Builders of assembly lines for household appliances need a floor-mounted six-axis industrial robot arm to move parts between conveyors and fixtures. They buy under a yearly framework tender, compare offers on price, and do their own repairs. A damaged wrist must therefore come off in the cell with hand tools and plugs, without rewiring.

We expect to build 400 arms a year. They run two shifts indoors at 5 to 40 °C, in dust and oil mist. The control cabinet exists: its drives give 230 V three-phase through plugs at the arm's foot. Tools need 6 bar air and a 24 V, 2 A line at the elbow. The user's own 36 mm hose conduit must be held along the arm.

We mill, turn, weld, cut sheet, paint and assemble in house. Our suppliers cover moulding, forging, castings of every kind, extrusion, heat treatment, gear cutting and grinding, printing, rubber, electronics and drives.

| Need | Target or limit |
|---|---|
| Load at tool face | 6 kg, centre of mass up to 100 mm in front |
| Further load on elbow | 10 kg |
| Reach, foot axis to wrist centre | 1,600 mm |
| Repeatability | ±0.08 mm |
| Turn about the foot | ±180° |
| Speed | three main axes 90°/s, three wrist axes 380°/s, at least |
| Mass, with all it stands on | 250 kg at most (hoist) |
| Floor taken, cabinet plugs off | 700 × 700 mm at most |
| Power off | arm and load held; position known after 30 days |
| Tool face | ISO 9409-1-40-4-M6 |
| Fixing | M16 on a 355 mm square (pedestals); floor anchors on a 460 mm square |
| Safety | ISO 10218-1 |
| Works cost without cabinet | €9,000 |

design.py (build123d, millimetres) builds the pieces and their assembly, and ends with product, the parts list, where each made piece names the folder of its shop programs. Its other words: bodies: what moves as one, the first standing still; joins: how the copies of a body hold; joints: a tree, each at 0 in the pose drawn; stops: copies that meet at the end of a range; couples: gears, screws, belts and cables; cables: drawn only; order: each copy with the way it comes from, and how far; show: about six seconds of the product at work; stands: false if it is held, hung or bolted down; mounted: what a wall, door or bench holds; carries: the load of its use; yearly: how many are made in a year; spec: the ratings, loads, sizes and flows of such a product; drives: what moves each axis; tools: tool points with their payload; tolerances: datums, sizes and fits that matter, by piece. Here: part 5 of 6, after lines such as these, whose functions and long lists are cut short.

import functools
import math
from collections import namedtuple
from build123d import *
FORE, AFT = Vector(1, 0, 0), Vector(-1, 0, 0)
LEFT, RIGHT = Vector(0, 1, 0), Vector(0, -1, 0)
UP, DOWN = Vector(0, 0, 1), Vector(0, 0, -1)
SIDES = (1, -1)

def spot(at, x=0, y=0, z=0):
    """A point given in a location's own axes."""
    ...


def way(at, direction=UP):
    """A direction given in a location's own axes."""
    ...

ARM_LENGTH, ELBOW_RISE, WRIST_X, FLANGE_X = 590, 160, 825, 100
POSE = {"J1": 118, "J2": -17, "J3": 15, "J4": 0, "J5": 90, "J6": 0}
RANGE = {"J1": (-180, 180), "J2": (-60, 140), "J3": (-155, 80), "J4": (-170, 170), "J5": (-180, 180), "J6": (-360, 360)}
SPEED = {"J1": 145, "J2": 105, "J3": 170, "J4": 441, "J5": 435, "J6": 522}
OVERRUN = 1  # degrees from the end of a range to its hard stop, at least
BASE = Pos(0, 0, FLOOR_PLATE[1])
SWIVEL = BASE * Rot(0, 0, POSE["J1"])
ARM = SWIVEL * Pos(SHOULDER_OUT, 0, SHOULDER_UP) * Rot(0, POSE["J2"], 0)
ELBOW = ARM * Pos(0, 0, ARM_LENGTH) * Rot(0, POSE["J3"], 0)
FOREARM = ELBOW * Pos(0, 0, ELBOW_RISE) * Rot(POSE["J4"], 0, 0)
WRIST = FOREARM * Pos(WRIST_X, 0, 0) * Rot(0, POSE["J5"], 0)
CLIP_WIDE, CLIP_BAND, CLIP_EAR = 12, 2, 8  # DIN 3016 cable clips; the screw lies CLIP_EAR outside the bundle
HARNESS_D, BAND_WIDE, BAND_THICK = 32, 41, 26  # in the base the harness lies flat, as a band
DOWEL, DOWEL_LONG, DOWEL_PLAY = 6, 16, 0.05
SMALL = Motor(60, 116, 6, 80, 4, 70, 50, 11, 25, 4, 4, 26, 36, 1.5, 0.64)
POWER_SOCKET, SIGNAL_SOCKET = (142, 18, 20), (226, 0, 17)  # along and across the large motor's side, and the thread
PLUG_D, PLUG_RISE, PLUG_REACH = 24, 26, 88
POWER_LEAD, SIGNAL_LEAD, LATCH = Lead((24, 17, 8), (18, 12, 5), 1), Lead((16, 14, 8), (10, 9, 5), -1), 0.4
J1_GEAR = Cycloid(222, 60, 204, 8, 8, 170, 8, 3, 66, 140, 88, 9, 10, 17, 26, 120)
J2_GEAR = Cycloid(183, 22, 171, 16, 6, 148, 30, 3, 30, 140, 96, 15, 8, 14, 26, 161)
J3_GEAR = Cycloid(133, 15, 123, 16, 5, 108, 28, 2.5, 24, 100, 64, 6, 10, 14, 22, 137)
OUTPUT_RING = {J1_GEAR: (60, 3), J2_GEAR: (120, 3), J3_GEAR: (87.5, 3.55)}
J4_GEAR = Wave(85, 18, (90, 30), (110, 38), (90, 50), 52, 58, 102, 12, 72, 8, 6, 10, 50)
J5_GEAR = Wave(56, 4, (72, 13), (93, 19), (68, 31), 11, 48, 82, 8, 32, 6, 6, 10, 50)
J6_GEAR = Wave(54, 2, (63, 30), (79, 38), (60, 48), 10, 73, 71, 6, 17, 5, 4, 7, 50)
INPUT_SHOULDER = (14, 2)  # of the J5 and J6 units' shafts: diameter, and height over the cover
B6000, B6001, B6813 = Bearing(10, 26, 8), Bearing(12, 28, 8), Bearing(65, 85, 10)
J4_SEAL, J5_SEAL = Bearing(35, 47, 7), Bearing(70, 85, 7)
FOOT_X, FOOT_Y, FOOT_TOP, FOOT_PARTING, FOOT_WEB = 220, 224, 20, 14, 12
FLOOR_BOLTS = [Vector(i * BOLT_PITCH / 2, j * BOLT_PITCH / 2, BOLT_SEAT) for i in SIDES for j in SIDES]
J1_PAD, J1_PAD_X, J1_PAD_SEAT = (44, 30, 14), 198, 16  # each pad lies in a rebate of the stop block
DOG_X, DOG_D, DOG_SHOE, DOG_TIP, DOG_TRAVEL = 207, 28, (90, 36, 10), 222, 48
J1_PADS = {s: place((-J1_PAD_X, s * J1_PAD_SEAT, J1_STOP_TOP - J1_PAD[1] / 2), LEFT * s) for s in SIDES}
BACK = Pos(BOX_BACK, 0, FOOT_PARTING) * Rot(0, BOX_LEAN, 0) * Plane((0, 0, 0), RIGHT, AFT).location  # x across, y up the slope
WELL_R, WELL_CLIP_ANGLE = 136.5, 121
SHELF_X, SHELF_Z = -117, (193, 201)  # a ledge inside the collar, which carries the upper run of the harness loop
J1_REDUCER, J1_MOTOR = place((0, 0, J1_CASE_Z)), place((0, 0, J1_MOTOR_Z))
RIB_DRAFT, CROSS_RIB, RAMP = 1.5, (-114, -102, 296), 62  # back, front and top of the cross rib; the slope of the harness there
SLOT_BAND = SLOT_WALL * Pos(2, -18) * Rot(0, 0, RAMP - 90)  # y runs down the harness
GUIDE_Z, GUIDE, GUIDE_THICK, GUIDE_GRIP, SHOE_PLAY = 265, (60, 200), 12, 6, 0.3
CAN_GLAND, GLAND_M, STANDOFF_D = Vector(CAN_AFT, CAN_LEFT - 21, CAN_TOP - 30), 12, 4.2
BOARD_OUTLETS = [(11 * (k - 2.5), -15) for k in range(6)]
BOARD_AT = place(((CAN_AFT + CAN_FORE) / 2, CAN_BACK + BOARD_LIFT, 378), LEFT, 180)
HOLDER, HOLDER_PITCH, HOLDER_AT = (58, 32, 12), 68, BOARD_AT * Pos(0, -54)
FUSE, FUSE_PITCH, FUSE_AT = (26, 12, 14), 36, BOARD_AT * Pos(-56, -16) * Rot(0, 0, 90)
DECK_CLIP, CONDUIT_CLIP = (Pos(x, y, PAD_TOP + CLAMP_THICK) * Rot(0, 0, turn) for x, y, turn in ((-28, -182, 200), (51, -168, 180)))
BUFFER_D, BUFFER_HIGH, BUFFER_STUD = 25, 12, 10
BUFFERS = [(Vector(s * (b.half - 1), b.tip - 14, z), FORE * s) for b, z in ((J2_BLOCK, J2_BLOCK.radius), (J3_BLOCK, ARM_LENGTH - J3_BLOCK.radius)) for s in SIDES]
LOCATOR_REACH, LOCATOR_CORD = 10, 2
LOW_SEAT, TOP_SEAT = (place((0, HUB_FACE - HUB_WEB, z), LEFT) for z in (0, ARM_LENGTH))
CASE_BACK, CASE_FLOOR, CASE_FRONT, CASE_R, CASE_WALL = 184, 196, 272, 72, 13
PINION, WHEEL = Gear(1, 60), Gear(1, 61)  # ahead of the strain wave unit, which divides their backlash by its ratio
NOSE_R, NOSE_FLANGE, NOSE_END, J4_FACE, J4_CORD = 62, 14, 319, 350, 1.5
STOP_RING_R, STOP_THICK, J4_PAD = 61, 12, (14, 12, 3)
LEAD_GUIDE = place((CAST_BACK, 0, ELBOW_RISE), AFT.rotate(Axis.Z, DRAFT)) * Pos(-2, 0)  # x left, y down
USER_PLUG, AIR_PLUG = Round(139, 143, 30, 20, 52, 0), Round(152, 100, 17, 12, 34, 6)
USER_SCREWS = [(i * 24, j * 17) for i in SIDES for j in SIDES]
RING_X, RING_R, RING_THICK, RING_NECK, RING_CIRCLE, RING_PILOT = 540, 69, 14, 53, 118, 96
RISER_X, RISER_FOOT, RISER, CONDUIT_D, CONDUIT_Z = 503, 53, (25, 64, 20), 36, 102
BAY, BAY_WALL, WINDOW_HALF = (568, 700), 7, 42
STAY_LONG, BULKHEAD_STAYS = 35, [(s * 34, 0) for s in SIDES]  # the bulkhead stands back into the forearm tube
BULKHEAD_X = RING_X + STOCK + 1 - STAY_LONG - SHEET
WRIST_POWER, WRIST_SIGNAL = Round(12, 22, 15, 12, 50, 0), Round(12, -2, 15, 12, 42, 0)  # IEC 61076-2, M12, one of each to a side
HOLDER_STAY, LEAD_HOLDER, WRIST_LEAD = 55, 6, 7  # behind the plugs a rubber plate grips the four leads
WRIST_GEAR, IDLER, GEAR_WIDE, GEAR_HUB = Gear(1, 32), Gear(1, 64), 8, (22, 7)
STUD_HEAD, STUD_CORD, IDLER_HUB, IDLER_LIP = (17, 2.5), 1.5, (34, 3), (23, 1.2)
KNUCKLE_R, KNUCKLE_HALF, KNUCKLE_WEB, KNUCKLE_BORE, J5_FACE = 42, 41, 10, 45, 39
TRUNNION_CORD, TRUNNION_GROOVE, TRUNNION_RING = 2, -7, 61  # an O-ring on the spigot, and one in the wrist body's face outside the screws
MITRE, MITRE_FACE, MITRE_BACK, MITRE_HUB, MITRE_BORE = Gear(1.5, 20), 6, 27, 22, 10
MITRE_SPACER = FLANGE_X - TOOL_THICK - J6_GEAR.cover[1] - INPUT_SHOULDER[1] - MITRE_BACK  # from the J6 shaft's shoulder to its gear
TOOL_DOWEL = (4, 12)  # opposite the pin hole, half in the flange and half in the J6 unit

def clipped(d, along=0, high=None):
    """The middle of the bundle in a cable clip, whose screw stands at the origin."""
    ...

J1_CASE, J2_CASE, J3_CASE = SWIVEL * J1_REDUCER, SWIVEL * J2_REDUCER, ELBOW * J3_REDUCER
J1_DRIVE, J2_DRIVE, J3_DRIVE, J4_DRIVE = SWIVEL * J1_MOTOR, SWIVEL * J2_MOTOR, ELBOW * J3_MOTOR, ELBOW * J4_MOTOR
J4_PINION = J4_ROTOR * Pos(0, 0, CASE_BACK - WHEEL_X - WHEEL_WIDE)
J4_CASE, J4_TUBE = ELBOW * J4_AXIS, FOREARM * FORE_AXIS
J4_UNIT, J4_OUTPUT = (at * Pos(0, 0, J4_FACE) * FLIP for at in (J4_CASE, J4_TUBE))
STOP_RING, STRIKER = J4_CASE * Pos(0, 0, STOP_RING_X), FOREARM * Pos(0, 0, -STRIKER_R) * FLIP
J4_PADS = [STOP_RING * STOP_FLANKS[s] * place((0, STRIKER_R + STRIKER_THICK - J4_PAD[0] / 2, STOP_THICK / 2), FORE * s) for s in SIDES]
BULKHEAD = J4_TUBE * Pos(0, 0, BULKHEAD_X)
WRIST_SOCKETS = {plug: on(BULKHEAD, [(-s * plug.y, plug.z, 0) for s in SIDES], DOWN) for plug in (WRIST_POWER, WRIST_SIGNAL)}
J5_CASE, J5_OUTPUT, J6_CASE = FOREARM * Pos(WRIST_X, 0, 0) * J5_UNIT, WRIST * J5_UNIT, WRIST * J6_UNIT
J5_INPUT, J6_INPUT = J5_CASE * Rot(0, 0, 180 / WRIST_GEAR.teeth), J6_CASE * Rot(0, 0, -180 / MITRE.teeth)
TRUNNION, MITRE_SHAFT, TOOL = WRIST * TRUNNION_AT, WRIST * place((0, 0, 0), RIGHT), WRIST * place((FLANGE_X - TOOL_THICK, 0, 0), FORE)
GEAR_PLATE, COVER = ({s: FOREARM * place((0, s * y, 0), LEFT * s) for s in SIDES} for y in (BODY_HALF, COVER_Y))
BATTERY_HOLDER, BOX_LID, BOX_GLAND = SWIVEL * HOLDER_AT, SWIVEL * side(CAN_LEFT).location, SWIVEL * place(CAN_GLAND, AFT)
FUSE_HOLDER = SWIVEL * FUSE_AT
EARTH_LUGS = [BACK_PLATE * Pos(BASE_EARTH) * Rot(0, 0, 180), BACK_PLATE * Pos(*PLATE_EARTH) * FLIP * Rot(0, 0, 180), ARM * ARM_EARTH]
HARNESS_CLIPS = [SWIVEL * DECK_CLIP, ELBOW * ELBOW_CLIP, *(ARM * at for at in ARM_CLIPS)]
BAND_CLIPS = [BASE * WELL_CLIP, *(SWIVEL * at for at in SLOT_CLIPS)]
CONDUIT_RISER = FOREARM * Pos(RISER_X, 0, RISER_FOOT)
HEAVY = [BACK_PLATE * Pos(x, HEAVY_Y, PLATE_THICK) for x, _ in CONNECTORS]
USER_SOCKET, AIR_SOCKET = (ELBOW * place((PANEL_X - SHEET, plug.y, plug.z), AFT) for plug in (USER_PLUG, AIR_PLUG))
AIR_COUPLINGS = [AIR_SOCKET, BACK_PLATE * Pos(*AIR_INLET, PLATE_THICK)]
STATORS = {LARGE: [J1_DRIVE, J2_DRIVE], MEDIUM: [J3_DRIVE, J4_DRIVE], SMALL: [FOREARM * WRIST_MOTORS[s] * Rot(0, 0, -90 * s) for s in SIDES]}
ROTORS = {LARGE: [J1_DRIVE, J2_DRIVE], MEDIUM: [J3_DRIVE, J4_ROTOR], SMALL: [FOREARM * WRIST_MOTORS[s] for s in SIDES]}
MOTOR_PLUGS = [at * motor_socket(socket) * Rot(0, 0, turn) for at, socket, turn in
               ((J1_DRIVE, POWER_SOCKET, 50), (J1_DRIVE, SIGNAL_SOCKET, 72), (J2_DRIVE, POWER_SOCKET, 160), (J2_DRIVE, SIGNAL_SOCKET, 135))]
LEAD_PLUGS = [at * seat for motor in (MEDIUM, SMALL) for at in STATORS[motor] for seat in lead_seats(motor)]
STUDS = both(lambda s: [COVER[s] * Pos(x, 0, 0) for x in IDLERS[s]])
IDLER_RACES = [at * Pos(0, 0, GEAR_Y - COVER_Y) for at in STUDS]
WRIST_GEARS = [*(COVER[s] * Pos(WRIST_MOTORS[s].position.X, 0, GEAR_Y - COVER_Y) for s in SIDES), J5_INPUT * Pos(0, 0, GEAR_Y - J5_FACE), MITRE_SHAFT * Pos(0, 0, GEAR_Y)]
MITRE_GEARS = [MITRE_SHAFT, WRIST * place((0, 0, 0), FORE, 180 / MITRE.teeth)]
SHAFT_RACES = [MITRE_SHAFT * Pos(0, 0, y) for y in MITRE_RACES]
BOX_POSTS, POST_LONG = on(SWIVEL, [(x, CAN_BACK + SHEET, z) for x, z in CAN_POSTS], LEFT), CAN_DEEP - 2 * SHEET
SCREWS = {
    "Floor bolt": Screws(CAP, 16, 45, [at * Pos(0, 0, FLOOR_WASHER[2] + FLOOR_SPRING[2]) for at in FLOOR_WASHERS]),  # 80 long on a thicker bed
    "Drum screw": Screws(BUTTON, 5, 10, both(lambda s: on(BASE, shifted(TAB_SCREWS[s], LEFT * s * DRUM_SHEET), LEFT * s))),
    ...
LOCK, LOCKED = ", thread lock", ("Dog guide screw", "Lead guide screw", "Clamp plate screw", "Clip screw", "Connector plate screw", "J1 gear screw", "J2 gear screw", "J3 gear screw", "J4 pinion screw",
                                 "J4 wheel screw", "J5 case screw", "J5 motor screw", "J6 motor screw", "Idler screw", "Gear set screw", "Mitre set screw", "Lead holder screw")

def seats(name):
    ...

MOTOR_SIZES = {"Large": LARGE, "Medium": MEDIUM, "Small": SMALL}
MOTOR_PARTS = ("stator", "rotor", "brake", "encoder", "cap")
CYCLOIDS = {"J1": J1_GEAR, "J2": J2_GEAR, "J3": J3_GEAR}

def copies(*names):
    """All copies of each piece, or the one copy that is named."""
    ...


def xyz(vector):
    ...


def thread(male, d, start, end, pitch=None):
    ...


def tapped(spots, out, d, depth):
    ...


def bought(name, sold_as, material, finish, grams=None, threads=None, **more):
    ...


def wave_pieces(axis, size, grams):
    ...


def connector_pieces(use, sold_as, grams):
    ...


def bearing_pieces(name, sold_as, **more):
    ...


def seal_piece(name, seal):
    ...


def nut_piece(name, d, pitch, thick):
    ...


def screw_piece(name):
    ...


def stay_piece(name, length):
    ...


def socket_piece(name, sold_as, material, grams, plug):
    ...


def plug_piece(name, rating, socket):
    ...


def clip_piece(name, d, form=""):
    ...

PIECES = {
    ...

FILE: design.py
    **wave_pieces("J4", 25, (500, 600, 450)), **wave_pieces("J5", 20, (480, 260, 160)), **wave_pieces("J6", 17, (380, 170, 110)),
    **{f"{axis} output O-ring": {"bought": "ORING {}x{}".format(*OUTPUT_RING[CYCLOIDS[axis]])} for axis in CYCLOIDS},
    **{f"{axis} locator O-ring": {"bought": f"ORING {CYCLOIDS[axis].bore - 3}x{LOCATOR_CORD}"} for axis in ("J2", "J3")},
    **bearing_pieces("Shaft bearing", "BEARING 6001"), **bearing_pieces("Idler bearing", "BEARING 6000"),  # those of the mitre shaft have rubbing seals
    **bearing_pieces("J5 bearing", "ball bearing 6813, 65 x 85 x 10", material="steel", finish="steel"),
    **seal_piece("J4 seal", J4_SEAL), **seal_piece("J5 seal", J5_SEAL),
    **bought("Mitre gear", "hardened and ground mitre gear, module 1.5, 20 teeth, bore 10 with keyway", "steel", "steel", threads=tapped([(0, MITRE_HUB / 2, MITRE_BACK - 4.5)], LEFT, 4, 6)),
    **bought("Mitre gear key", "parallel key DIN 6885 A 3 x 3 x 10", "steel", "steel"),
    **bought("Mitre spacer", f"ground spacer ring {MITRE_BORE} x {INPUT_SHOULDER[0]} x {MITRE_SPACER}", "steel", "steel"),
    **bought("Mitre shaft key", "parallel key DIN 6885 A 4 x 4 x 12", "steel", "steel"),
    **bought("Circlip", "retaining ring DIN 472 28 x 1.2", "spring steel", "blackened steel", flexible=True),
    **bought("Idler circlip", "retaining ring DIN 472 26 x 1.2", "spring steel", "blackened steel", flexible=True),
    **bought("Idler spacer", "ground spacer ring 10 x 15 x 2", "steel", "steel"), **bought("Idler washer", "washer DIN 9021 M4", "steel", "zinc steel"),
    **bought("Lead holder washer", "washer DIN 9021 M4", "steel", "zinc steel"), "Idler stud O-ring": {"bought": f"ORING {B6000.bore}x{STUD_CORD}"},
    "Trunnion O-ring": {"bought": f"ORING {KNUCKLE_BORE - 3}x{TRUNNION_CORD}"}, "Trunnion face O-ring": {"bought": f"ORING {TRUNNION_RING}x{TRUNNION_CORD}"},
    **bought("Buffer", "stop buffer 25 x 12 with stud M6, polyurethane rubber of 95 Shore A", "rubber", "black rubber", threads=[thread(True, 6, (0, 0, 0), (0, 0, -BUFFER_STUD))]),
    **bought("J1 stop pad", "rubber stop pad {} x {} x {} with steel back, polyurethane of 95 Shore A".format(*J1_PAD), "rubber", "black rubber"),
    **bought("J4 stop pad", "rubber stop pad {} x {} x {}, polyurethane of 95 Shore A".format(*J4_PAD), "rubber", "black rubber"),
    **connector_pieces("Power", "heavy connector size 16B, 40 poles, 500 V 16 A, with hood and gland", (230, 260, 70)),
    **connector_pieces("Signal", "heavy connector size 10B, 42 poles, 250 V 10 A, with hood and gland", (170, 170, 35)),
    **plug_piece("Motor power plug", "6 poles, 500 V 25 A", POWER_SOCKET), **plug_piece("Motor signal plug", "8 poles, 50 V 3 A", SIGNAL_SOCKET),
    **bought("Power lead plug", "keyed motor plug with two latches, 6 poles, 250 V 12 A", "PA6", "black plastic", 8),
    **bought("Signal lead plug", "keyed signal plug with two latches, 7 poles, 50 V 1 A", "PA6", "black plastic", 4),
    **socket_piece("Wrist power connector", "circular panel connector M12, M-coded, 6 poles, 630 V 8 A", "zinc", 35, WRIST_POWER),

    **socket_piece("Wrist signal connector", "circular panel connector M12, A-coded, 8 poles, 30 V 2 A", "zinc", 30, WRIST_SIGNAL),
    **socket_piece("User connector", "circular panel connector, 12 poles, 50 V 3 A", "zinc", 70, USER_PLUG),
    **bought("User connector flange", "mounting flange M20 x 1 for a circular panel connector", "zinc", "nickel",
             threads=[thread(False, USER_PLUG.thread, (0, 0, 0), (0, 0, 4), 1), *tapped(USER_SCREWS, DOWN, 3, 4)]),
    **socket_piece("Air coupling", "bulkhead push-on coupling M12 x 1 for 8 x 6 tube", "brass", 25, AIR_PLUG),
    **nut_piece("Wrist connector nut", WRIST_POWER.thread, 1, 3), **nut_piece("Air coupling nut", AIR_PLUG.thread, 1, 3), **nut_piece("Gland nut", GLAND_M, 1.5, 3),
    **bought("Box post", "hexagon spacer M3 x 35, tapped through", "brass", "nickel", threads=[thread(False, 3, (0, 0, 0), (0, 0, POST_LONG))]),
    **stay_piece("Bulkhead stay", STAY_LONG), **stay_piece("Lead holder stay", HOLDER_STAY),
    **clip_piece("Well clip", 36, ", pressed oval"), **clip_piece("Slot clip", 36, ", pressed oval"), **clip_piece("Harness clip", HARNESS_D), **clip_piece("Conduit clip", CONDUIT_D),
    **bought("Earth lug", "ring terminal 2.5 mm2 for M4", "copper", "tin"), **bought("Earth washer", "contact lock washer M4", "spring steel", "zinc steel"),
    **bought("Fuse holder", "covered fuse holder with fuse 5 x 20, F 100 mA", "PA6", "black plastic", 6),
    **bought("Conduit holder", "holder for corrugated conduit NW 29", "PA6", "black plastic"),
    **bought("Battery holder", "battery holder for two AA cells, with two leads for each", "PP", "black plastic"),
    "Lithium cell": {"bought": "CELL AA"}, "Box gland": {"bought": "GLAND M12"}, "Board standoff": {"bought": "STANDOFF M3x8"},
    "Floor washer": {"bought": "ISO7089 M16"}, "J4 case O-ring": {"bought": f"ORING {J4_GEAR.cover[0]}x{J4_CORD}"},
    "Dowel": {"bought": f"ISO2338 {DOWEL}x{DOWEL_LONG}"}, "Flange dowel": {"bought": "ISO2338 {}x{}".format(*TOOL_DOWEL)},
    **bought("Floor spring washer", "spring lock washer DIN 7980 for M16", "spring steel", "zinc steel"),
    **{copy: spec for name in SCREWS for copy, spec in screw_piece(name).items()},
}


def motor(size, k, parts=MOTOR_PARTS):
    return [f"{size} motor {part}-{k}" for part in parts]


def lead_plugs(size, k):
    return [f"{use} lead plug-{k + 2 * (size == 'Small')}" for use in ("Power", "Signal")] if size != "Large" else []


def still(size):
    """All of both motors of a size that doesn't turn."""
    return [c for k in (1, 2) for c in motor(size, k, ("stator", "brake", "encoder", "cap", "O-ring")) + lead_plugs(size, k)]


def reducer_shell(axis):
    return [f"{axis} {part}" for part in ("reducer case", "main bearing", "oil seal")]


def rings(name, k):
    return [f"{name} {half} ring-{k}" for half in ("inner", "outer")]


BODIES = {
    "base": copies("Floor plate", "Base"),
    "swivel": copies("Swivel", *reducer_shell("J1"), *reducer_shell("J2"), *still("Large"), "J1 case O-ring", "J2 case O-ring", "J1 case screw", "J2 case screw", "J1 motor screw", "J2 motor screw",
                     "Motor power plug", "Motor signal plug", "Dog guide", "Dog guide screw", "Slot clip", "Slot cover", "Clamp plate", "Slot cover screw",
                     "Clamp plate screw", "Box foot screw", "Blanking screw", "Grease plug", "Harness clip-1", "Conduit clip", "Clip screw-1", "Clip screw-5", "Clip screw-7", "Clip screw-8",
                     "Swivel box", "Box lid", "Box post", "Box post screw", "Box lid screw", "Box back screw", "Board standoff", "Battery board", "Board screw", "Box gland", "Gland nut",
                     "Battery holder", "Battery holder screw", "Lithium cell", "Fuse holder", "Fuse holder screw"),
    "stop dog": copies("Stop dog"),
    "lower arm": copies("Lower arm", "Buffer", "Harness clip-3", "Harness clip-4", "Clip screw-3", "Clip screw-4", "Earth lug-3", "Earth washer-3", "Earth screw-3", "Drain plug-2", "Drain plug-3",
                        *(f"{axis} {part}" for axis in ("J2", "J3") for part in ("reducer carrier", "output O-ring", "output screw", "locating piece", "locator O-ring", "locator screw"))),
    "elbow": copies("Elbow housing", *reducer_shell("J3"), *still("Medium"), "J3 case O-ring", "J3 case screw", "J3 motor screw", "J4 motor screw", "Elbow plug",
                    "Connector plate", "Connector plate screw", "User connector", "User connector flange", "User connector screw", "Air coupling", "Air coupling nut", "Harness clip-2", "Clip screw-2",
                    "J4 seal", "J4 bearing housing", "Dowel-1", "Dowel-2", "J4 case screw", "J4 circular spline", "J4 case O-ring", "J4 stop ring", "J4 stop pad", "J4 unit screw",
                    "J4 lead guide", "Lead guide screw"),
    "forearm": copies("Forearm tube", "J4 flexspline", "J4 cable sleeve", "Tube screw", "J4 striker", "J4 striker screw", "Dowel-3", "Dowel-4", "Dowel-5",
                      "Bulkhead stay", "Wrist bulkhead", "Wrist power connector", "Wrist signal connector", "Wrist connector nut",
                      "Lead holder stay", "Lead holder", "Lead holder washer", "Lead holder screw",
                      "Conduit riser", "Riser screw", "Conduit holder", "Conduit holder screw", "Wrist housing", "Wrist screw", *still("Small"), "J5 motor screw", "J6 motor screw",
                      "Left gear plate", "Right gear plate", "Gear plate screw", "Left cover", "Right cover", "Cover screw", "Wrist oil plug",
                      "Idler stud", "Idler stud O-ring", "Idler spacer", "Idler bearing inner ring", "Idler washer", "Idler screw", "J5 circular spline", "J5 case screw", "J5 bearing outer ring", "J5 seal"),
    "wrist": copies("Wrist body", "J5 flexspline", "J5 output screw", "Trunnion", "Trunnion O-ring", "Trunnion face O-ring", "Trunnion screw", "J5 bearing inner ring", "Circlip",
                    "Shaft bearing outer ring", "J6 circular spline", "J6 case screw", "Mitre oil plug"),
    "flange": copies("Tool flange", "J6 flexspline", "Flange screw", "Flange dowel"),
    "J1 rotor": copies("Large motor rotor-1", "J1 input gear", "J1 gear screw"),
    "J2 rotor": copies("Large motor rotor-2", "J2 input gear", "J2 gear screw"),
    "J3 rotor": copies("Medium motor rotor-1", "J3 input gear", "J3 gear screw"),
    "J4 rotor": copies("Medium motor rotor-2", "J4 pinion", "J4 pinion screw"),
    "J5 rotor": copies("Small motor rotor-1", "Wrist gear-1", "Gear set screw-1"),
    "J6 rotor": copies("Small motor rotor-2", "Wrist gear-2", "Gear set screw-2"),
    "J4 input": copies("J4 wave generator", "J4 wheel", "J4 wheel screw"),
    "J5 input": copies("J5 wave generator", "Wrist gear-3", "Gear set screw-3"),
    "mitre shaft": copies("Mitre shaft", "Mitre shaft key", "Wrist gear-4", "Gear set screw-4", "Mitre gear-1", "Mitre gear key-1", "Mitre set screw-1", "Shaft bearing inner ring"),
    "J6 input": copies("J6 wave generator", "Mitre spacer", "Mitre gear-2", "Mitre gear key-2", "Mitre set screw-2"),
    **{f"idler {k + 1}": [f"Idler gear-{k + 1}", f"Idler bearing outer ring-{k + 1}", f"Idler circlip-{k + 1}"] for k in range(len(STUDS))},
}

PRESSED = [("J4 cable sleeve", "J4 flexspline"), ("J4 seal", "Elbow housing"), ("Shaft bearing inner ring", "Mitre shaft"), ("J5 seal", "Wrist housing"), ("J5 bearing inner ring", "Trunnion"),
           ("Flange dowel", "Tool flange"), ("Board standoff", "Swivel box"), *((f"Idler bearing outer ring-{k + 1}", f"Idler gear-{k + 1}") for k in range(len(STUDS)))]
# The flat joint faces of the J4 gearbox, the gear plates, the covers and the strain wave units get a liquid sealant, which is no piece here
JOINS = [[c, *copies(seat), "press"] for name, seat in PRESSED for c in copies(name)] + [[c, "Battery holder-1", "snap"] for c in copies("Lithium cell")]
JOINS += [[plug, part, "snap"] for size in ("Medium", "Small") for k in (1, 2) for plug, part in zip(lead_plugs(size, k), motor(size, k, ("stator", "cap")))]
JOINS += [[c, "J4 stop ring-1", "glue"] for c in copies("J4 stop pad")]


def hinge(name, parent, moves, at, axis=UP):
    joint = {"name": name, "type": "hinge", "on": parent, "moves": moves, "at": xyz(at.position), "axis": xyz(way(at, axis))}
    return joint | ({"range": [limit - POSE[name] for limit in RANGE[name]]} if name in RANGE else {})


def spindle(name, parent, at, axis=UP):
    return hinge(name, parent, name, at, axis)


JOINTS = [
    hinge("J1", "base", "swivel", SWIVEL * J1_REDUCER), hinge("J2", "swivel", "lower arm", ARM, LEFT), hinge("J3", "lower arm", "elbow", ELBOW, LEFT),
    hinge("J4", "elbow", "forearm", J4_UNIT, DOWN), hinge("J5", "forearm", "wrist", WRIST, LEFT), hinge("J6", "wrist", "flange", TOOL),
    {"name": "stop dog", "type": "slide", "on": "swivel", "moves": "stop dog", "at": xyz(spot(SWIVEL, DOG_X, 0, GUIDE_Z)), "axis": xyz(way(SWIVEL, LEFT)), "range": [-DOG_TRAVEL, DOG_TRAVEL],
     "holds_by": "load"},  # greased; it lies where the stop pads last pushed it, and they end J1 one degree past its whole turn, with the dog at the end of its slot
    spindle("J1 rotor", "swivel", J1_DRIVE), spindle("J2 rotor", "swivel", J2_DRIVE), spindle("J3 rotor", "elbow", J3_DRIVE),
    spindle("J4 input", "elbow", J4_UNIT, DOWN), spindle("J4 rotor", "elbow", J4_PINION, DOWN),
    spindle("J5 input", "forearm", J5_INPUT), spindle("J5 rotor", "forearm", WRIST_GEARS[0]),
    spindle("J6 input", "wrist", J6_INPUT, DOWN), spindle("mitre shaft", "wrist", SHAFT_RACES[0]), spindle("J6 rotor", "forearm", WRIST_GEARS[1]),
    *(spindle(f"idler {k + 1}", "forearm", at) for k, at in enumerate(IDLER_RACES)),
]


def hard_stops(joint, *pairs, overrun=OVERRUN):
    return [{"joint": joint, "at": limit + s * overrun - POSE[joint], "between": copies(*pair)} for limit, s, pair in zip(RANGE[joint], (-1, 1), pairs)]


STOPS = [*({"joint": "stop dog", "at": s * DOG_TRAVEL, "between": copies("Stop dog", "Swivel")} for s in SIDES),
         *hard_stops("J2", ("Buffer-2", "Swivel"), ("Buffer-1", "Swivel")), *hard_stops("J3", ("Buffer-4", "Elbow housing"), ("Buffer-3", "Elbow housing"), overrun=1.7),
         *hard_stops("J4", ("J4 striker", "J4 stop pad-2"), ("J4 striker", "J4 stop pad-1"))]


def couple(follows, drive, ratio, follower, driver, **more):
    return {"follows": follows, "drive": drive, "ratio": ratio, "between": copies(follower, driver), **more}


def gear_train(*wheels):
    """Spur gears in a row from the joint back to its motor, each as (joint, copy, gear)."""
    return [couple(b[0], a[0], -a[2].teeth / b[2].teeth, b[1], a[1]) for a, b in zip(wheels, wheels[1:])]


def idler(k):
    return f"idler {k}", f"Idler gear-{k}", IDLER


COUPLES = [
    couple("J1 rotor", "J1", -J1_GEAR.ratio, "J1 input gear", "J1 reducer carrier", unit=True),
    couple("J2 rotor", "J2", J2_GEAR.ratio, "J2 input gear", "J2 reducer carrier", unit=True),
    couple("J3 rotor", "J3", -J3_GEAR.ratio, "J3 input gear", "J3 reducer carrier", unit=True),
    couple("J4 input", "J4", -J4_GEAR.ratio, "J4 wave generator", "J4 flexspline", unit=True),
    *gear_train(("J4 input", "J4 wheel", WHEEL), ("J4 rotor", "J4 pinion", PINION)),
    couple("J5 input", "J5", -J5_GEAR.ratio, "J5 wave generator", "J5 flexspline", unit=True),
    *gear_train(("J5 input", "Wrist gear-3", WRIST_GEAR), idler(1), idler(2), ("J5 rotor", "Wrist gear-1", WRIST_GEAR)),
    couple("J6 input", "J6", -J6_GEAR.ratio, "J6 wave generator", "J6 flexspline", unit=True),
    *gear_train(("J6 input", "Mitre gear-2", MITRE), ("mitre shaft", "Mitre gear-1", MITRE)),
    # The mitre shaft lies in the J5 axis, so this train turns with J5 as well as with J6. A couple has one drive, and these are for J5 at rest
    *gear_train(("mitre shaft", "Wrist gear-4", WRIST_GEAR), idler(3), idler(4), idler(5), ("J6 rotor", "Wrist gear-2", WRIST_GEAR)),
]

# Motor, rated and peak torque at the joint: the motor's at 80% through its gearing, or what the gearing bears if that is less.
# With the arm level at full reach, 6 kg on the flange and 10 kg on the elbow, J2 and J3 are estimated to hold under their rated torque, but only without the hose conduit:
# more than 0.8 kg of it at the forearm's holder takes J2 over.
# At full speed the motors of J3 to J6 run at 3880, 3740, 3630 and 4350 rpm, of the 5000 that they may.
RATINGS = {"J1": ("Large", 1, 460, 1380), "J2": ("Large", 2, 600, 1500), "J3": ("Medium", 1, 245, 610), "J4": ("Medium", 2, 50, 127), "J5": ("Small", 1, 17, 39), "J6": ("Small", 2, 11, 23)}
DRIVES = [{"joint": axis, "by": motor(size, k, ("stator", "rotor")), "rated": rated, "peak": peak, "speed": SPEED[axis], "brake": True} | ({"with": "J5"} if axis == "J6" else {})
          for axis, (size, k, rated, peak) in RATINGS.items()]


def first(*names):
    return {"put": copies(*names)}


def put(at, direction, travel, *names):
    return {"put": [c for name in names for c in ([name] if name[0] == "@" else copies(name))], "from": xyz(way(at, direction)), "travel": travel}


def steered(at, moves, *names):
    return {"put": copies(*names), "path": [xyz(way(at, move)) for move in moves]}


def screwed(*names):
    """A step for each direction from which these screws go in."""
    steps = {}
    for copy in copies(*names):
        name, k = copy.replace(LOCK, "").rsplit("-", 1)
        out = tuple(round(v, 4) + 0 for v in way(seats(name)[int(k) - 1]))
        steps.setdefault((name, out), put(seats(name)[int(k) - 1], UP, SCREWS[name].length + 2))["put"].append(copy)
    return list(steps.values())


def singly(name):
    return [step for copy in copies(name) for step in screwed(copy)]


def unit(name, at, direction, travel, *steps):
    """Built aside, then put in as one."""
    return [{"group": name, "steps": list(steps)}, put(at, direction, travel, "@" + name)]


def reducer_steps(axis, case):
    return [put(case, DOWN, 20, f"{axis} case O-ring"), put(case, DOWN, 60, *reducer_shell(axis), f"{axis} reducer carrier"), *screwed(f"{axis} case screw")]


def motor_steps(axis, at, size, k, gear, gear_screw):
    aside = [first(*motor(size, k)), put(at, DOWN, 70, f"{size} motor O-ring-{k}"), put(at, DOWN, 60, gear), *screwed(gear_screw)]
    return [*unit(f"{axis} motor", at, UP, 130, *aside), *screwed(f"{axis} motor screw")]


def locator_steps(axis, seat):
    aside = [first(f"{axis} locating piece"), put(ARM * seat, UP, 12, f"{axis} locator O-ring"), *screwed(f"Drain plug-{axis[1]}")]
    return [*unit(f"{axis} locator", ARM * seat, DOWN, 120, *aside), *screwed(f"{axis} locator screw", f"{axis} output screw")]


def idler_steps(k):
    at = IDLER_RACES[k - 1]
    aside = [first(f"Idler gear-{k}"), put(at, UP, 15, *rings("Idler bearing", k)), put(at, UP, 6, f"Idler circlip-{k}")]
    return [put(at, DOWN, 12, f"Idler stud O-ring-{k}"), put(at, DOWN, 20, f"Idler stud-{k}"), put(at, UP, 12, f"Idler spacer-{k}"), *unit(f"idler {k}", at, UP, 20, *aside), put(at, UP, 5, f"Idler washer-{k}"), *screwed(f"Idler screw-{k}")]


def plug_step(size, k):
    return put(STATORS[MOTOR_SIZES[size]][k - 1], AFT, 6, *lead_plugs(size, k))


def gear_plate_steps(s, k, axis, plate, idlers):
    at = ROTORS[SMALL][k - 1]
    aside = [first(plate), put(at, UP, 10, f"Small motor O-ring-{k}"), put(at, UP, 40, *motor("Small", k)), *screwed(f"{axis} motor screw"),
             put(at, DOWN, 25, f"Wrist gear-{k}"), *screwed(f"Gear set screw-{k}"), *(step for n in idlers for step in idler_steps(n)), plug_step("Small", k)]
    wheel = [put(GEAR_PLATE[s], UP, 25, f"Wrist gear-{k + 2}"), *screwed(f"Gear set screw-{k + 2}")]
    return [*unit(f"{axis} drive", GEAR_PLATE[s], UP, 130, *aside), *screwed(*copies("Gear plate screw")[2 * k - 2:2 * k]), *wheel]


def earth_steps(k):
    return [*(put(EARTH_LUGS[k - 1], UP, 5, f"Earth {part}-{k}") for part in ("lug", "washer")), *screwed(f"Earth screw-{k}")]


def clip_steps(clip, at, k):
    return [put(at, UP, 5, clip), *screwed(f"Clip screw-{k}")]


WAIST = [
    first("Swivel"), *reducer_steps("J1", J1_CASE), put(J1_CASE, DOWN, 10, "J1 output O-ring"), put(SWIVEL, DOWN, 15, "Stop dog"), put(SWIVEL, DOWN, 45, "Dog guide"), *screwed("Dog guide screw", "Grease plug"),
]
SWIVEL_BOX = [
    first("Swivel box"), put(SWIVEL, RIGHT, 10, "Board standoff"), put(BOX_GLAND, UP, 12, "Box gland"), put(BOX_GLAND, DOWN, 10, "Gland nut"),
    put(SWIVEL, LEFT, 40, "Battery board"), *screwed("Board screw"), put(SWIVEL, LEFT, 40, "Battery holder"), *screwed("Battery holder screw"),
    put(SWIVEL, LEFT, 40, "Fuse holder"), *screwed("Fuse holder screw"), put(SWIVEL, LEFT, 40, "Box post"), *screwed("Box post screw"),
]
J4_REDUCER = [
    first("J4 circular spline", "J4 flexspline", "J4 wave generator"), put(J4_CASE, DOWN, 70, "J4 cable sleeve"), put(J4_CASE, DOWN, 130, "J4 case O-ring"),
    put(J4_CASE, DOWN, 120, "J4 wheel"), *screwed("J4 wheel screw"),
]
J4_NOSE = [
    first("J4 bearing housing"), *unit("J4 reducer", J4_CASE, UP, 140, *J4_REDUCER), put(J4_CASE, UP, 35, "J4 stop ring"), *screwed("J4 unit screw"),
    *(put(at, UP, 5, f"J4 stop pad-{k + 1}") for k, at in enumerate(J4_PADS)),
]
ELBOW_UNIT = [
    first("Elbow housing"), put(J4_CASE, UP, 80, "J4 seal"), put(J4_CASE, UP, 15, "Dowel-1", "Dowel-2"),
    *unit("J4 nose", J4_CASE, UP, 100, *J4_NOSE), *screwed("J4 case screw"), *reducer_steps("J3", J3_CASE), *screwed("Elbow plug"),
]
BULKHEAD_UNIT = [first("Wrist bulkhead"), put(BULKHEAD, DOWN, 15, "Wrist power connector", "Wrist signal connector"), put(BULKHEAD, UP, 15, "Wrist connector nut")]
TRUNNION_UNIT = [
    first("Trunnion"), put(TRUNNION, DOWN, 8, "Trunnion O-ring"),
    *unit("mitre shaft", TRUNNION, UP, 65, first("Mitre shaft"), put(TRUNNION, DOWN, 32, *rings("Shaft bearing", 1)), put(TRUNNION, UP, 35, *rings("Shaft bearing", 2)), put(MITRE_SHAFT, FORE, 8, "Mitre shaft key")),
    put(TRUNNION, UP, 25, "Circlip"), put(MITRE_GEARS[0], FORE, 5, "Mitre gear key-1"), put(TRUNNION, DOWN, 20, "Mitre gear-1"), *screwed("Mitre set screw-1"),
]
J6_REDUCER = [
    first("J6 circular spline", "J6 flexspline", "J6 wave generator"), put(TOOL, DOWN, 25, "Mitre spacer"), put(MITRE_GEARS[1], FORE, 5, "Mitre gear key-2"),
    put(TOOL, DOWN, 20, "Mitre gear-2"), *screwed("Mitre set screw-2"),
]
# The J5 unit and the trunnion float in the play of their pilots until the J5 bearing has lined them up; then they are screwed down.
WRIST_UNIT = [
    first("Wrist housing"), put(J5_CASE, UP, 30, "J5 circular spline", "J5 flexspline", "J5 wave generator"),
    steered(FOREARM, [RIGHT * 2.5, FORE * 120], "Wrist body"), *screwed("J5 output screw"), put(TRUNNION, UP, 25, "Trunnion face O-ring"),
    *unit("trunnion", TRUNNION, UP, 60, *TRUNNION_UNIT), put(TRUNNION, UP, 45, "J5 seal"), put(TRUNNION, UP, 40, *rings("J5 bearing", 1)), *screwed("Trunnion screw", "J5 case screw"),
    *unit("J6 unit", TOOL, UP, 45, *J6_REDUCER), *screwed("J6 case screw", "Mitre oil plug"),
    *unit("flange", TOOL, UP, 10, first("Tool flange"), put(TOOL, DOWN, 10, "Flange dowel")), *screwed("Flange screw"),
    *gear_plate_steps(1, 1, "J5", "Left gear plate", (1, 2)), put(GEAR_PLATE[-1], UP, 15, "Dowel-3", "Dowel-4"), *gear_plate_steps(-1, 2, "J6", "Right gear plate", (3, 4, 5)),
    put(COVER[1], UP, 30, "Left cover"), put(COVER[-1], UP, 30, "Right cover"), *screwed("Cover screw", "Wrist oil plug"),
    put(BULKHEAD, DOWN, 15, "Bulkhead stay", "Dowel-5"), *unit("bulkhead", BULKHEAD, DOWN, 15, *BULKHEAD_UNIT),
    put(BULKHEAD, DOWN, 12, "Lead holder stay"), put(BULKHEAD, DOWN, 10, "Lead holder"), put(BULKHEAD, DOWN, 5, "Lead holder washer"), *screwed("Lead holder screw"),
]
BACK_PLATE_UNIT = [
    first("Back plate"), *earth_steps(2), put(BACK, UP, 15, "Air coupling-2"), put(BACK, DOWN, 12, "Air coupling nut-2"),
    *(put(BACK, UP, 20, *(f"{use} connector {part}-{k}" for part in ("housing", "hood", "gland"))) for use, k in (("Power", 1), ("Signal", 1), ("Signal", 2))), *screwed("Connector screw"),
]
CONNECTOR_PLATE = [
    first("Connector plate"), put(USER_SOCKET, DOWN, 15, "User connector flange"), *screwed("User connector screw"), put(USER_SOCKET, UP, 15, "User connector"),
    put(AIR_SOCKET, UP, 15, "Air coupling"), put(AIR_SOCKET, DOWN, 15, "Air coupling nut"),
]
BASE_UNIT = [
    first("Base"), *(put(J1_PADS[s], UP, 10, f"J1 stop pad-{k + 1}") for k, s in enumerate(SIDES)), *screwed("Stop pad screw", "Drain plug-1"),
    *earth_steps(1), *clip_steps("Well clip", BASE, 6), put(BASE, UP, 250, "Drum cover"), *screwed("Drum screw"),
    *unit("waist", BASE, UP, 100, *WAIST), *screwed("J1 output screw"),
]
# The finished harness goes in from the back plate. With the drum cover off and J1 at 90, its loop is laid round the column and its band into the deck's slot, plugs and all.
# The small plugs are drawn on through the arm, one after the other. The wrist is plugged in a hand's length off its tube, and turned one and a half times as it is seated, which coils its leads.
# Last the gearboxes are filled and the zero positions set with the gauge. The steps leave these out
ORDER = [
    first("Floor plate"), *unit("base", BASE, UP, 20, *BASE_UNIT),
    *(steered(BASE, [UP * 50, FORE * math.copysign(90, p.X)], f"Floor {part}-{k + 1}") for k, p in enumerate(FLOOR_BOLTS) for part in ("washer", "spring washer", "bolt")),
    put(SWIVEL, UP, 20, "Clamp plate"), *screwed("Clamp plate screw"), *clip_steps("Harness clip-1", SWIVEL, 1), *clip_steps("Conduit clip", SWIVEL, 5),
    *(step for k in (1, 2) for step in clip_steps(f"Slot clip-{k}", BAND_CLIPS[k], k + 6)),
    *motor_steps("J1", J1_DRIVE, "Large", 1, "J1 input gear", "J1 gear screw"),
    *reducer_steps("J2", J2_CASE), put(J2_CASE, DOWN, 10, "J2 output O-ring"),
    *unit("lower arm", J2_CASE, DOWN, 40, first("Lower arm"), *(put(ARM, out, 12, f"Buffer-{k + 1}") for k, (_, out) in enumerate(BUFFERS))), *locator_steps("J2", LOW_SEAT),
    *motor_steps("J2", J2_DRIVE, "Large", 2, "J2 input gear", "J2 gear screw"),
    *unit("elbow", J3_CASE, UP, 50, *ELBOW_UNIT, put(J3_CASE, DOWN, 10, "J3 output O-ring")), *locator_steps("J3", TOP_SEAT),
    *motor_steps("J3", J3_DRIVE, "Medium", 1, "J3 input gear", "J3 gear screw"), *motor_steps("J4", J4_DRIVE, "Medium", 2, "J4 pinion", "J4 pinion screw"),
    put(ELBOW * LEAD_GUIDE, UP, 10, "J4 lead guide"), *screwed("Lead guide screw"),
    put(J4_TUBE, UP, 20, "Forearm tube"), *screwed("Tube screw"), put(STRIKER, UP, 10, "J4 striker"), *screwed("J4 striker screw"),
    *unit("wrist", J4_TUBE, UP, 110, *WRIST_UNIT), *singly("Wrist screw"),
    put(CONDUIT_RISER, UP, 20, "Conduit riser"), *screwed("Riser screw"), put(CONDUIT_RISER, UP, 20, "Conduit holder"), *screwed("Conduit holder screw"),
    *unit("connector plate", ELBOW, LEFT, 20, *CONNECTOR_PLATE), *screwed("Connector plate screw"),
    put(SWIVEL, UP, 20, "Slot cover"), *screwed("Slot cover screw", "Blanking screw"), *unit("swivel box", SWIVEL, LEFT, 100, *SWIVEL_BOX), *screwed("Box back screw", "Box foot screw"),
    *earth_steps(3), *(step for k in (2, 3, 4) for step in clip_steps(f"Harness clip-{k}", HARNESS_CLIPS[k - 1], k)), plug_step("Medium", 1), plug_step("Medium", 2),
    *(put(at, UP, 14, f"Motor {('power', 'signal')[k % 2]} plug-{k // 2 + 1}") for k, at in enumerate(MOTOR_PLUGS)),
    *unit("back plate", BACK, UP, 30, *BACK_PLATE_UNIT), *screwed("Back plate screw"),
    put(SWIVEL, LEFT, 30, "Lithium cell"), steered(SWIVEL, [LEFT * 4, UP * 170], "Box lid"), *screwed("Box lid screw"),
]

# Supply, all from the cabinet through the three connectors of the back plate:
#   230 V three-phase from one servo drive for each motor, on the power connector (16 A a pole, two poles a phase on J1 and J2):
#     J1, J2: 8 A rated, 24 A for a second, 1.5 mm2, to the angled plugs; J3, J4: 4 A, 12 A peak, 0.75 mm2; J5, J6: 1.3 A, 4 A peak, 0.5 mm2, by the wrist's bulkhead. Each lead has its earth core.
#   24 V, 2.6 A from the drives' brake relays, two cores in each power lead: 0.6 A on J1 and J2, 0.4 A on J3 and J4, 0.3 A on J5 and J6.
#   5 V, 0.15 A from each drive's encoder port, with its data pair, on the first signal connector: one encoder lead to each motor.
#   3.6 V, 1 mA from two lithium cells in the swivel box, with a 100 mA fuse in their common return, to the battery board beside them. There a diode for each cell
#     keeps it from being charged, and a pair runs from each of the six outlets to the signal plug of its encoder.
#   24 V, 2 A for the tool, on the second signal connector: the user lead to the connector plate. 6 bar for the tool: the air tube from coupling to coupling.
#   Earth, from the power connector: a lead and a screw each for the base, the back plate and the lower arm, and the earth core of each motor for the link that it is bolted to.
#     The seats of the lugs and of the motors are masked from paint.
#   The mains fuses and the stop buttons are on the cabinet and its pendant: the buttons open the drives' contactors and the brake relays.
# All leads are of the kind for robots: for continuous flexing at 7.5 diameters, and those to the wrist for twisting by 360 degrees a metre.
WELL_FLOOR, WELL_TOP = FOOT_TOP + CLIP_BAND + BAND_THICK / 2, SHELF_Z[1] + BAND_THICK / 2
WELL_TURN = (POSE["J1"] + 52) / 2  # the loop's turn goes round at half of J1's rate, and stops short of the well clip
RAMP_FOOT, RAMP_R, STRAND_R = 139, 100, 10.5
GREY, LEAD, EARTH = "#c4c4c6 plastic", "#d9773c plastic", "#8fb82e plastic"


def via(body, frame, *points):
    return [(body, spot(frame, *p)) for p in points]


def cable(d, finish, points):
    """Each point is passed in the direction between its neighbours."""
    legs = [b - a for (_, a), (_, b) in zip(points, points[1:])]
    ways = [legs[0], *(a * (b.length / a.length) + b * (a.length / b.length) for a, b in zip(legs, legs[1:])), legs[-1]]
    return {"d": d, "finish": finish, "through": [[body, xyz(p), xyz(w.normalized())] for (body, p), w in zip(points, ways)]}


def headings(points):
    legs = [(b - a).normalized() for (_, a), (_, b) in zip(points, points[1:])]
    return [(a + b).normalized() for a, b in zip(legs[:1] + legs, legs + legs[-1:])]


def in_band(out, up):
    """A lead of the flat band in the base: so far outward from the band's middle, and toward the top of its upper run."""
    offsets = []
    for (_, p), ahead in zip(IN_BASE, headings(IN_BASE)):
        normal = Vector(p.X, p.Y).cross(ahead).normalized()
        offsets.append(ahead.cross(normal) * out + normal * up)
    return [(body, p + offset) for (body, p), offset in zip(IN_BASE, offsets)]


def strand(x, y):
    """A lead of the round harness: it lies x and y off the middle in the elbow's clip, and keeps its place from there both ways."""
    ways, clip = headings(HARNESS), HARNESS.index(OVER_HUB[-1])
    offsets = {clip: way(HARNESS_CLIPS[1], (x, 0, y))}
    for k in [*range(clip + 1, len(HARNESS)), *range(clip - 1, -1, -1)]:
        last = k - 1 if k > clip else k + 1
        offsets[k] = offsets[last] - (ways[last] + ways[k]) * (offsets[last].dot(ways[k]) / (1 + ways[last].dot(ways[k])))
    return [(body, p + offsets[k]) for k, (body, p) in enumerate(HARNESS)]


def well(body, frame, angle, *points):
    """Points in the well round the base's column, as (way round from that angle, height)."""
    return [(body, spot(frame * Rot(0, 0, angle + math.degrees(along / WELL_R)), WELL_R, 0, z)) for along, z in points]


def in_clip(body, at, d, *along):
    return via(body, at, *(clipped(d, y) for y in along))


# The harness rolls round the column in a loop, and runs up inside the lower arm
LOOP_TURN = [(0, 0), (41, 8), (72.5, 29), (91.5, 57), (98, 89.5)]  # half of it, along and up: three thicknesses of the band in radius
LOOP_RAMP = [(RAMP_R * math.sin(a), WELL_TOP + RAMP_R * (1 - math.cos(a))) for a in map(math.radians, (0, RAMP / 3, 2 * RAMP / 3))]
IN_BASE = [*via("base", BASE, (-178, 14, 54), (-146, 37, 41)), *well("base", BASE, WELL_CLIP_ANGLE, *((along, WELL_FLOOR) for along in (56, 28, 0, -28, -56))),
           *well("base", BASE, WELL_TURN, *((-along, WELL_FLOOR + up) for along, up in LOOP_TURN)),
           *well("swivel", BASE, WELL_TURN, *((-along, WELL_TOP - up) for along, up in LOOP_TURN[-2::-1]), *((along, WELL_TOP) for along in range(40, 380, 40))),
           *well("swivel", SWIVEL, RAMP_FOOT, *LOOP_RAMP), *via("swivel", SWIVEL * SLOT_BAND, *((0, y, BAND_WIDE / 2 + CLIP_BAND) for y in (16, -14)))]
# The loops outside the two hubs are 480 and 620 long from clip to clip, which leaves them three diameters of radius over the ranges of J2 and J3.
OVER_DECK = [*via("swivel", SWIVEL, (-124, -27, 321), (-115, -50, 335), (-99, -97, 341), (-88, -125, 332), (-71, -151, 320)), *in_clip("swivel", HARNESS_CLIPS[0], HARNESS_D, -6, 6),
             *via("swivel", SWIVEL, (-38, -231, 311), (-19, -268, 301), (12, -294, 291), (52, -307, 290), (89, -308, 299), (123, -299, 320))]
IN_ARM = [*via("lower arm", ARM, (-57, -281, -101), (-40, -254, -77), (-36, -224, -53), (-36, -196, -25), (-30, -175, 8)), *in_clip("lower arm", HARNESS_CLIPS[2], HARNESS_D, -6, 6),
          *via("lower arm", ARM, (5, -172, 97), (8, -176, 155), (0, -184, 220), (0, -190, 295), (0, -186, 375), (11, -175, 444), (19, -166, 494)), *in_clip("lower arm", HARNESS_CLIPS[3], HARNESS_D, -6, 6),
          *via("lower arm", ARM, (-8, -172, 596), (-20, -205, 632), (-12, -249, 658))]
OVER_HUB = [*via("elbow", ELBOW, (-4, -287, 83), (40, -308, 100), (91, -304, 111), (134, -275, 115), (157, -227, 116), (153, -176, 117), (126, -134, 122), (85, -105, 129)),
            *in_clip("elbow", HARNESS_CLIPS[1], HARNESS_D, 6, -6)]
UNDER_MOTOR = via("elbow", ELBOW, (-5, -52, 133), (-32, -11, 125), (-45, 32, 105), (-48, 74, 81), (-48, 122, 66), (-42, 182, 65))
HARNESS = OVER_DECK + IN_ARM + OVER_HUB + UNDER_MOTOR
# The wrist's leads in the forearm tube: along it, radius and angle. With this coil J4 twists them by 250 degrees a metre.
COIL = [(356, 8, 62), (369, 15, 109), (379, 23, 144), (386, 30, 175), (389, 35, 204), (391, 36, 232), (393, 36, 259), (395, 36, 287), (398, 36, 314), (400, 35, 342),
        (400, 31, 371), (401, 25, 404), (406, 18, 446), (416, 16, 492), (429, 18, 526)]
COIL_TURN = 540


def lead(connector, pin, d, finish, band, *rest):
    """From a pin of a back plate connector, or from the air inlet, through the base in its place of the band, and on."""
    start = via("base", [*HEAVY, AIR_COUPLINGS[1] * Pos(0, 0, 2)][connector], (*pin, -14), (*pin, -20))
    return cable(d, finish, start + in_band(*band) + [p for run in rest for p in run])


def in_sleeve(k, end, r=STRAND_R):
    """From the deck to a point of the harness, in the k-th of eight places round its middle."""
    return strand(*tuple(Vector(r, 0).rotate(Axis.Z, 45 * k))[:2])[:HARNESS.index(end) + 1]


def to_plug(k):
    return via("swivel", MOTOR_PLUGS[k], (PLUG_REACH + 8, 0, PLUG_RISE), (PLUG_REACH, 0, PLUG_RISE))


def to_plug_top(k):
    return via("elbow", LEAD_PLUGS[k], (0, 0, POWER_LEAD.plug[2] + 10), (0, 0, POWER_LEAD.plug[2]))


def to_wrist(plug, k, pair=0):
    """Through the guide and the J4 sleeve, round the coil and through the holder to a plug. A battery pair lies between two leads, and in the holder's slit."""
    socket, middle = WRIST_SOCKETS[plug][k], (WRIST_POWER.z + WRIST_SIGNAL.z) / 2
    _, y, z = (FOREARM.inverse() * socket).position
    start = math.degrees(math.atan2(z - middle, y)) - COIL_TURN + 45 * pair
    offset = Vector(0, 7 if pair else 5.2).rotate(Axis.X, start)
    bow = via("elbow", ELBOW * Pos(offset + UP * ELBOW_RISE), (16, -46, -12), (26, -18, -5), (56, -4, -1), (110, -2, 0), (160, -2, 0), (CASE_BACK, -2, 0), (CASE_FRONT, 0, 0), (J4_FACE - 10, 0, 0))
    coil = via("forearm", FOREARM, *(Vector(x, r + 2 * abs(pair)).rotate(Axis.X, start + a) + UP * max(0.3 * (x - 406), 0) for x, r, a in COIL))
    return bow + coil + via("forearm", socket, (0, 4.6 * abs(pair), HOLDER_STAY + LEAD_HOLDER - 2), (0, 4.6 * abs(pair), HOLDER_STAY), (0, 0, plug.length))

def in_wrist(plug, k):
    """From the bulkhead to a plug of the J5 or the J6 motor."""
    x, lane, z = spot(FOREARM.inverse() * LEAD_PLUGS[4 + 2 * k + (plug == WRIST_SIGNAL)], z=5)
    end, y = x - (POWER_LEAD if plug == WRIST_POWER else SIGNAL_LEAD).plug[0] / 2, math.copysign(plug.y, lane)
    over = [(end - 52, (y + lane) / 2, 44), (end - 32, lane, 43), (end - 12, lane, z + 1)] if k == 0 else []
    return cable(WRIST_LEAD, GREY, via("forearm", FOREARM, (BULKHEAD_X + 12, y, plug.z), (BULKHEAD_X + 20, y, plug.z + 1), (RING_X + 8, y, (plug.z + z) / 2), (BAY[0] + 3, 0.7 * y + 0.3 * lane, z), *over, (end, lane, z)))


def backup(k, run):
    """The pair from an outlet of the battery board, through the box's gland, to an encoder."""
    (x, y), (u, v, _) = BOARD_OUTLETS[k], Vector(2, 0).rotate(Axis.Z, 60 * k)
    inside = via("swivel", SWIVEL * BOARD_AT, (x + 1, y, 9), (x + 1, y, 15), (x + 2, y + 12, 22), (x + 6, 26 - 3 * k, 22), (44, 46, 13 + 0.5 * k))
    return cable(2, LEAD, inside + via("swivel", BOX_GLAND, (u, v, -10), (u, v, 10), (u, v, 28)) + run)


def beside(*runs):
    """Along an encoder's lead and into its plug."""
    *along, end = (p for run in runs for p in run)
    return [(body, p + UP * 4.5) for body, p in along] + [end]


def up_the_arm(gap, end):
    """From the box to the deck, and on in a gap between two leads of the harness."""
    return BOX_TO_DECK + in_sleeve(gap + 0.5, end, 1.3 * STRAND_R)[1:]


BOX_TO_DECK = via("swivel", SWIVEL, (-80, 107, 421), (-92, 105, 396), (-100, 88, 362), (-122, 48, 346), (-132, -6, 348))
TO_J1_ENCODER = via("swivel", SWIVEL, (-94, 62, 412), (-83, 46, 448)) + to_plug(1)
TO_J2_ENCODER = via("swivel", SWIVEL, (-30, 166, 301), (18, 172, 310), (52, 174, 342), (78, 183, 374)) + to_plug(3)
TO_J3_ENCODER = via("elbow", ELBOW, (-16, 224, 58), (32, 236, 42), (82, 228, 24), (106, 200, 9), (92, 174, 1)) + to_plug_top(1)
TO_J4_ENCODER = via("elbow", ELBOW, (17, -62, 124), (20, -42, 126), (38, -24, 129)) + to_plug_top(3)
CABLES = [
    lead(0, (-8, -27), 10, LEAD, (-4.5, 7), via("swivel", SWIVEL, (-129, 3, 324), (-116, 18, 347), (-99, 42, 360), (-84, 61, 380), (-79, 57, 404)), to_plug(0)),  # J1 power and brake
    lead(1, (-8, -20), 6, LEAD, (-13, 8.5), via("swivel", SWIVEL, (-120, 3, 322), (-112, 16, 346), (-108, 42, 362), (-102, 60, 384)), TO_J1_ENCODER),  # J1 encoder
    lead(0, (8, -27), 10, LEAD, (5.5, 8), via("swivel", SWIVEL, (-141, 4, 322), (-133, 26, 339), (-112, 54, 335), (-84, 88, 320), (-62, 128, 312), (-34, 158, 310), (-2, 162, 326), (14, 152, 358), (38, 147, 379)), to_plug(2)),  # J2 power and brake
    lead(1, (8, -20), 6, LEAD, (13.5, 8), via("swivel", SWIVEL, (-149, 5, 318), (-142, 26, 329), (-120, 56, 322), (-92, 92, 308), (-68, 133, 302)), TO_J2_ENCODER),  # J2 encoder
    *(cable(1.6, LEAD, via("swivel", SWIVEL * BOARD_AT, (-26 + 3 * k, -38, 8), (-38 + 3 * k, -22, 16), (-40 + 3 * k, 0, 22), (x, 11, 19), (x, 12, 10))) for k, x in enumerate((-31.5, -29))),  # each cell to the board
    cable(1.6, LEAD, via("swivel", BATTERY_HOLDER, (-HOLDER[0] / 2, 8, 8), (-44, 12, 9)) + via("swivel", FUSE_HOLDER, (-FUSE[0] / 2 - 7, -2, 9), (-FUSE[0] / 2, 0, 9))),  # the cells' return, to the fuse
    cable(1.6, LEAD, via("swivel", FUSE_HOLDER, (FUSE[0] / 2, 0, 9), (FUSE[0] / 2 + 8, -2, 13)) + via("swivel", SWIVEL * BOARD_AT, (-44, 12, 22), (-35, 12, 18), (-34, 12, 10))),  # from the fuse to the board
    backup(0, via("swivel", SWIVEL, (-84, 96, 428), (-91, 66, 438)) + beside(TO_J1_ENCODER[1:])),
    backup(1, via("swivel", SWIVEL, (-78, 112, 416), (-80, 130, 360), (-62, 152, 316)) + beside(TO_J2_ENCODER)),
    backup(2, up_the_arm(0, UNDER_MOTOR[-1]) + beside(TO_J3_ENCODER)),
    backup(3, up_the_arm(5, OVER_HUB[-1]) + beside(TO_J4_ENCODER)),
    backup(4, up_the_arm(2, OVER_HUB[-1]) + to_wrist(WRIST_SIGNAL, 0, -1)),
    backup(5, up_the_arm(3, OVER_HUB[-1]) + to_wrist(WRIST_SIGNAL, 1, 1)),
    cable(3.6, EARTH, via("base", HEAVY[0], (-8, -38, -14), (-12, -38, -30), (-27, -43, -32), (-31, -50, -20)) + via("base", EARTH_LUGS[0], (33, 0, 3), (21, 0, 3))),  # earth of the base
    cable(3.6, EARTH, via("base", HEAVY[0], (-8, 38, -14), (-14, 40, -30), (-34, 54, -32), (-40, 68, -18)) + via("base", EARTH_LUGS[1], (29, 0, 3), (21, 0, 3))),  # earth of the back plate
    lead(0, (8, 38), 3.6, EARTH, (10, -11), in_sleeve(2, IN_ARM[2], 4.9), via("lower arm", ARM, (-30, -192, -22), (0, -156, -6), (27, -136, 8)), via("lower arm", EARTH_LUGS[2], (33, 0, 3.5), (21, 0, 3))),  # earth of the lower arm
    lead(0, (-8, -9), 8, GREY, (8.5, -0.5), in_sleeve(7, UNDER_MOTOR[-1]), via("elbow", ELBOW, (-18, 216, 54), (34, 216, 46), (86, 194, 30), (110, 160, 13), (94, 134, 2)), to_plug_top(0)),  # J3 power and brake
    lead(1, (-8, -7), 7, GREY, (5.5, -8), in_sleeve(0, UNDER_MOTOR[-1], 3.4), TO_J3_ENCODER),  # J3 encoder
    lead(0, (8, -9), 8, GREY, (16.5, 1.5), in_sleeve(5, OVER_HUB[-1]), via("elbow", ELBOW, (20, -52, 131), (30, -29, 136), (63, -28, 136), (81, -17, 133)), to_plug_top(2)[1:]),  # J4 power and brake
    lead(1, (8, -7), 7, GREY, (14, -6.5), in_sleeve(6, OVER_HUB[-1]), TO_J4_ENCODER),  # J4 encoder
    lead(0, (-8, 9), WRIST_LEAD, GREY, (-9.5, -9), in_sleeve(4, OVER_HUB[-1], 3.4), to_wrist(WRIST_POWER, 0)),  # J5 power and brake
    lead(1, (-8, 7), WRIST_LEAD, GREY, (-15.5, -5), in_sleeve(2, OVER_HUB[-1]), to_wrist(WRIST_SIGNAL, 0)),  # J5 encoder
    lead(0, (8, 9), WRIST_LEAD, GREY, (1, 0.5), in_sleeve(4, OVER_HUB[-1]), to_wrist(WRIST_POWER, 1)),  # J6 power and brake
    lead(1, (8, 7), WRIST_LEAD, GREY, (-13.5, 2), in_sleeve(3, OVER_HUB[-1]), to_wrist(WRIST_SIGNAL, 1)),  # J6 encoder
    *(in_wrist(plug, k) for plug in WRIST_SOCKETS for k in (0, 1)),
    lead(2, (0, -10), 8, GREY, (-6.5, -2), in_sleeve(1, UNDER_MOTOR[-1]), via("elbow", ELBOW, (-18, 214, 72), (40, 200, 90), (110, 158, 128)), via("elbow", USER_SOCKET, (0, 0, USER_PLUG.length + 20), (0, 0, USER_PLUG.length))),  # user lead
    lead(3, (0, 0), 8, GREY, (-2, -9), in_sleeve(0, UNDER_MOTOR[-1]), via("elbow", ELBOW, (-18, 218, 64), (45, 208, 68), (125, 166, 90)), via("elbow", AIR_SOCKET, (0, 0, AIR_PLUG.length + 20), (0, 0, AIR_PLUG.length))),  # air tube
    *(cable(BAND_THICK, GREY, in_band(s * (BAND_WIDE - BAND_THICK) / 2, 0)[3:]) for s in SIDES),  # the two edges of the flat braided sleeve, from the well clip to the slot clips
    cable(HARNESS_D, GREY, [IN_BASE[-1], *OVER_DECK, *IN_ARM, *OVER_HUB]),  # fabric sleeve from the deck through the lower arm and over the elbow's hub
    cable(38, GREY, UNDER_MOTOR[2:]),  # fabric sleeve under the J4 motor
    cable(CONDUIT_D, "#26272b plastic", [*via("forearm", FOREARM, (RISER_X + 22, 0, CONDUIT_Z), (RISER_X - 25, 0, CONDUIT_Z)),
                                         *via("elbow", ELBOW, (250, 4, 262), (120, 10, 243), (0, 8, 200), (-85, 16, 122), (-114, 8, 42), (-114, -26, -26), (-100, -86, -84), (-62, -200, -135), (-5, -330, -156)),
                                         *via("lower arm", ARM, (50, -430, 415), (135, -458, 372), (198, -425, 285), (205, -385, 170)),
                                         *via("swivel", SWIVEL, (285, -375, 500), (275, -350, 395), (230, -295, 315), (165, -258, 290), (105, -246, 298), (52, -220, 310)),
                                         *in_clip("swivel", SWIVEL * CONDUIT_CLIP, CONDUIT_D, 10, -12)]),
]


def toleranced(datums, *fits):
    """Each fit is a point on its axis, its diameter and the zone of its position."""
    return {"general": "ISO 2768-mK", "datums": [xyz(p) for p in datums], "features": [{"at": xyz(p), "d": d, "size": "H7", "position": zone} for p, d, zone in fits]}
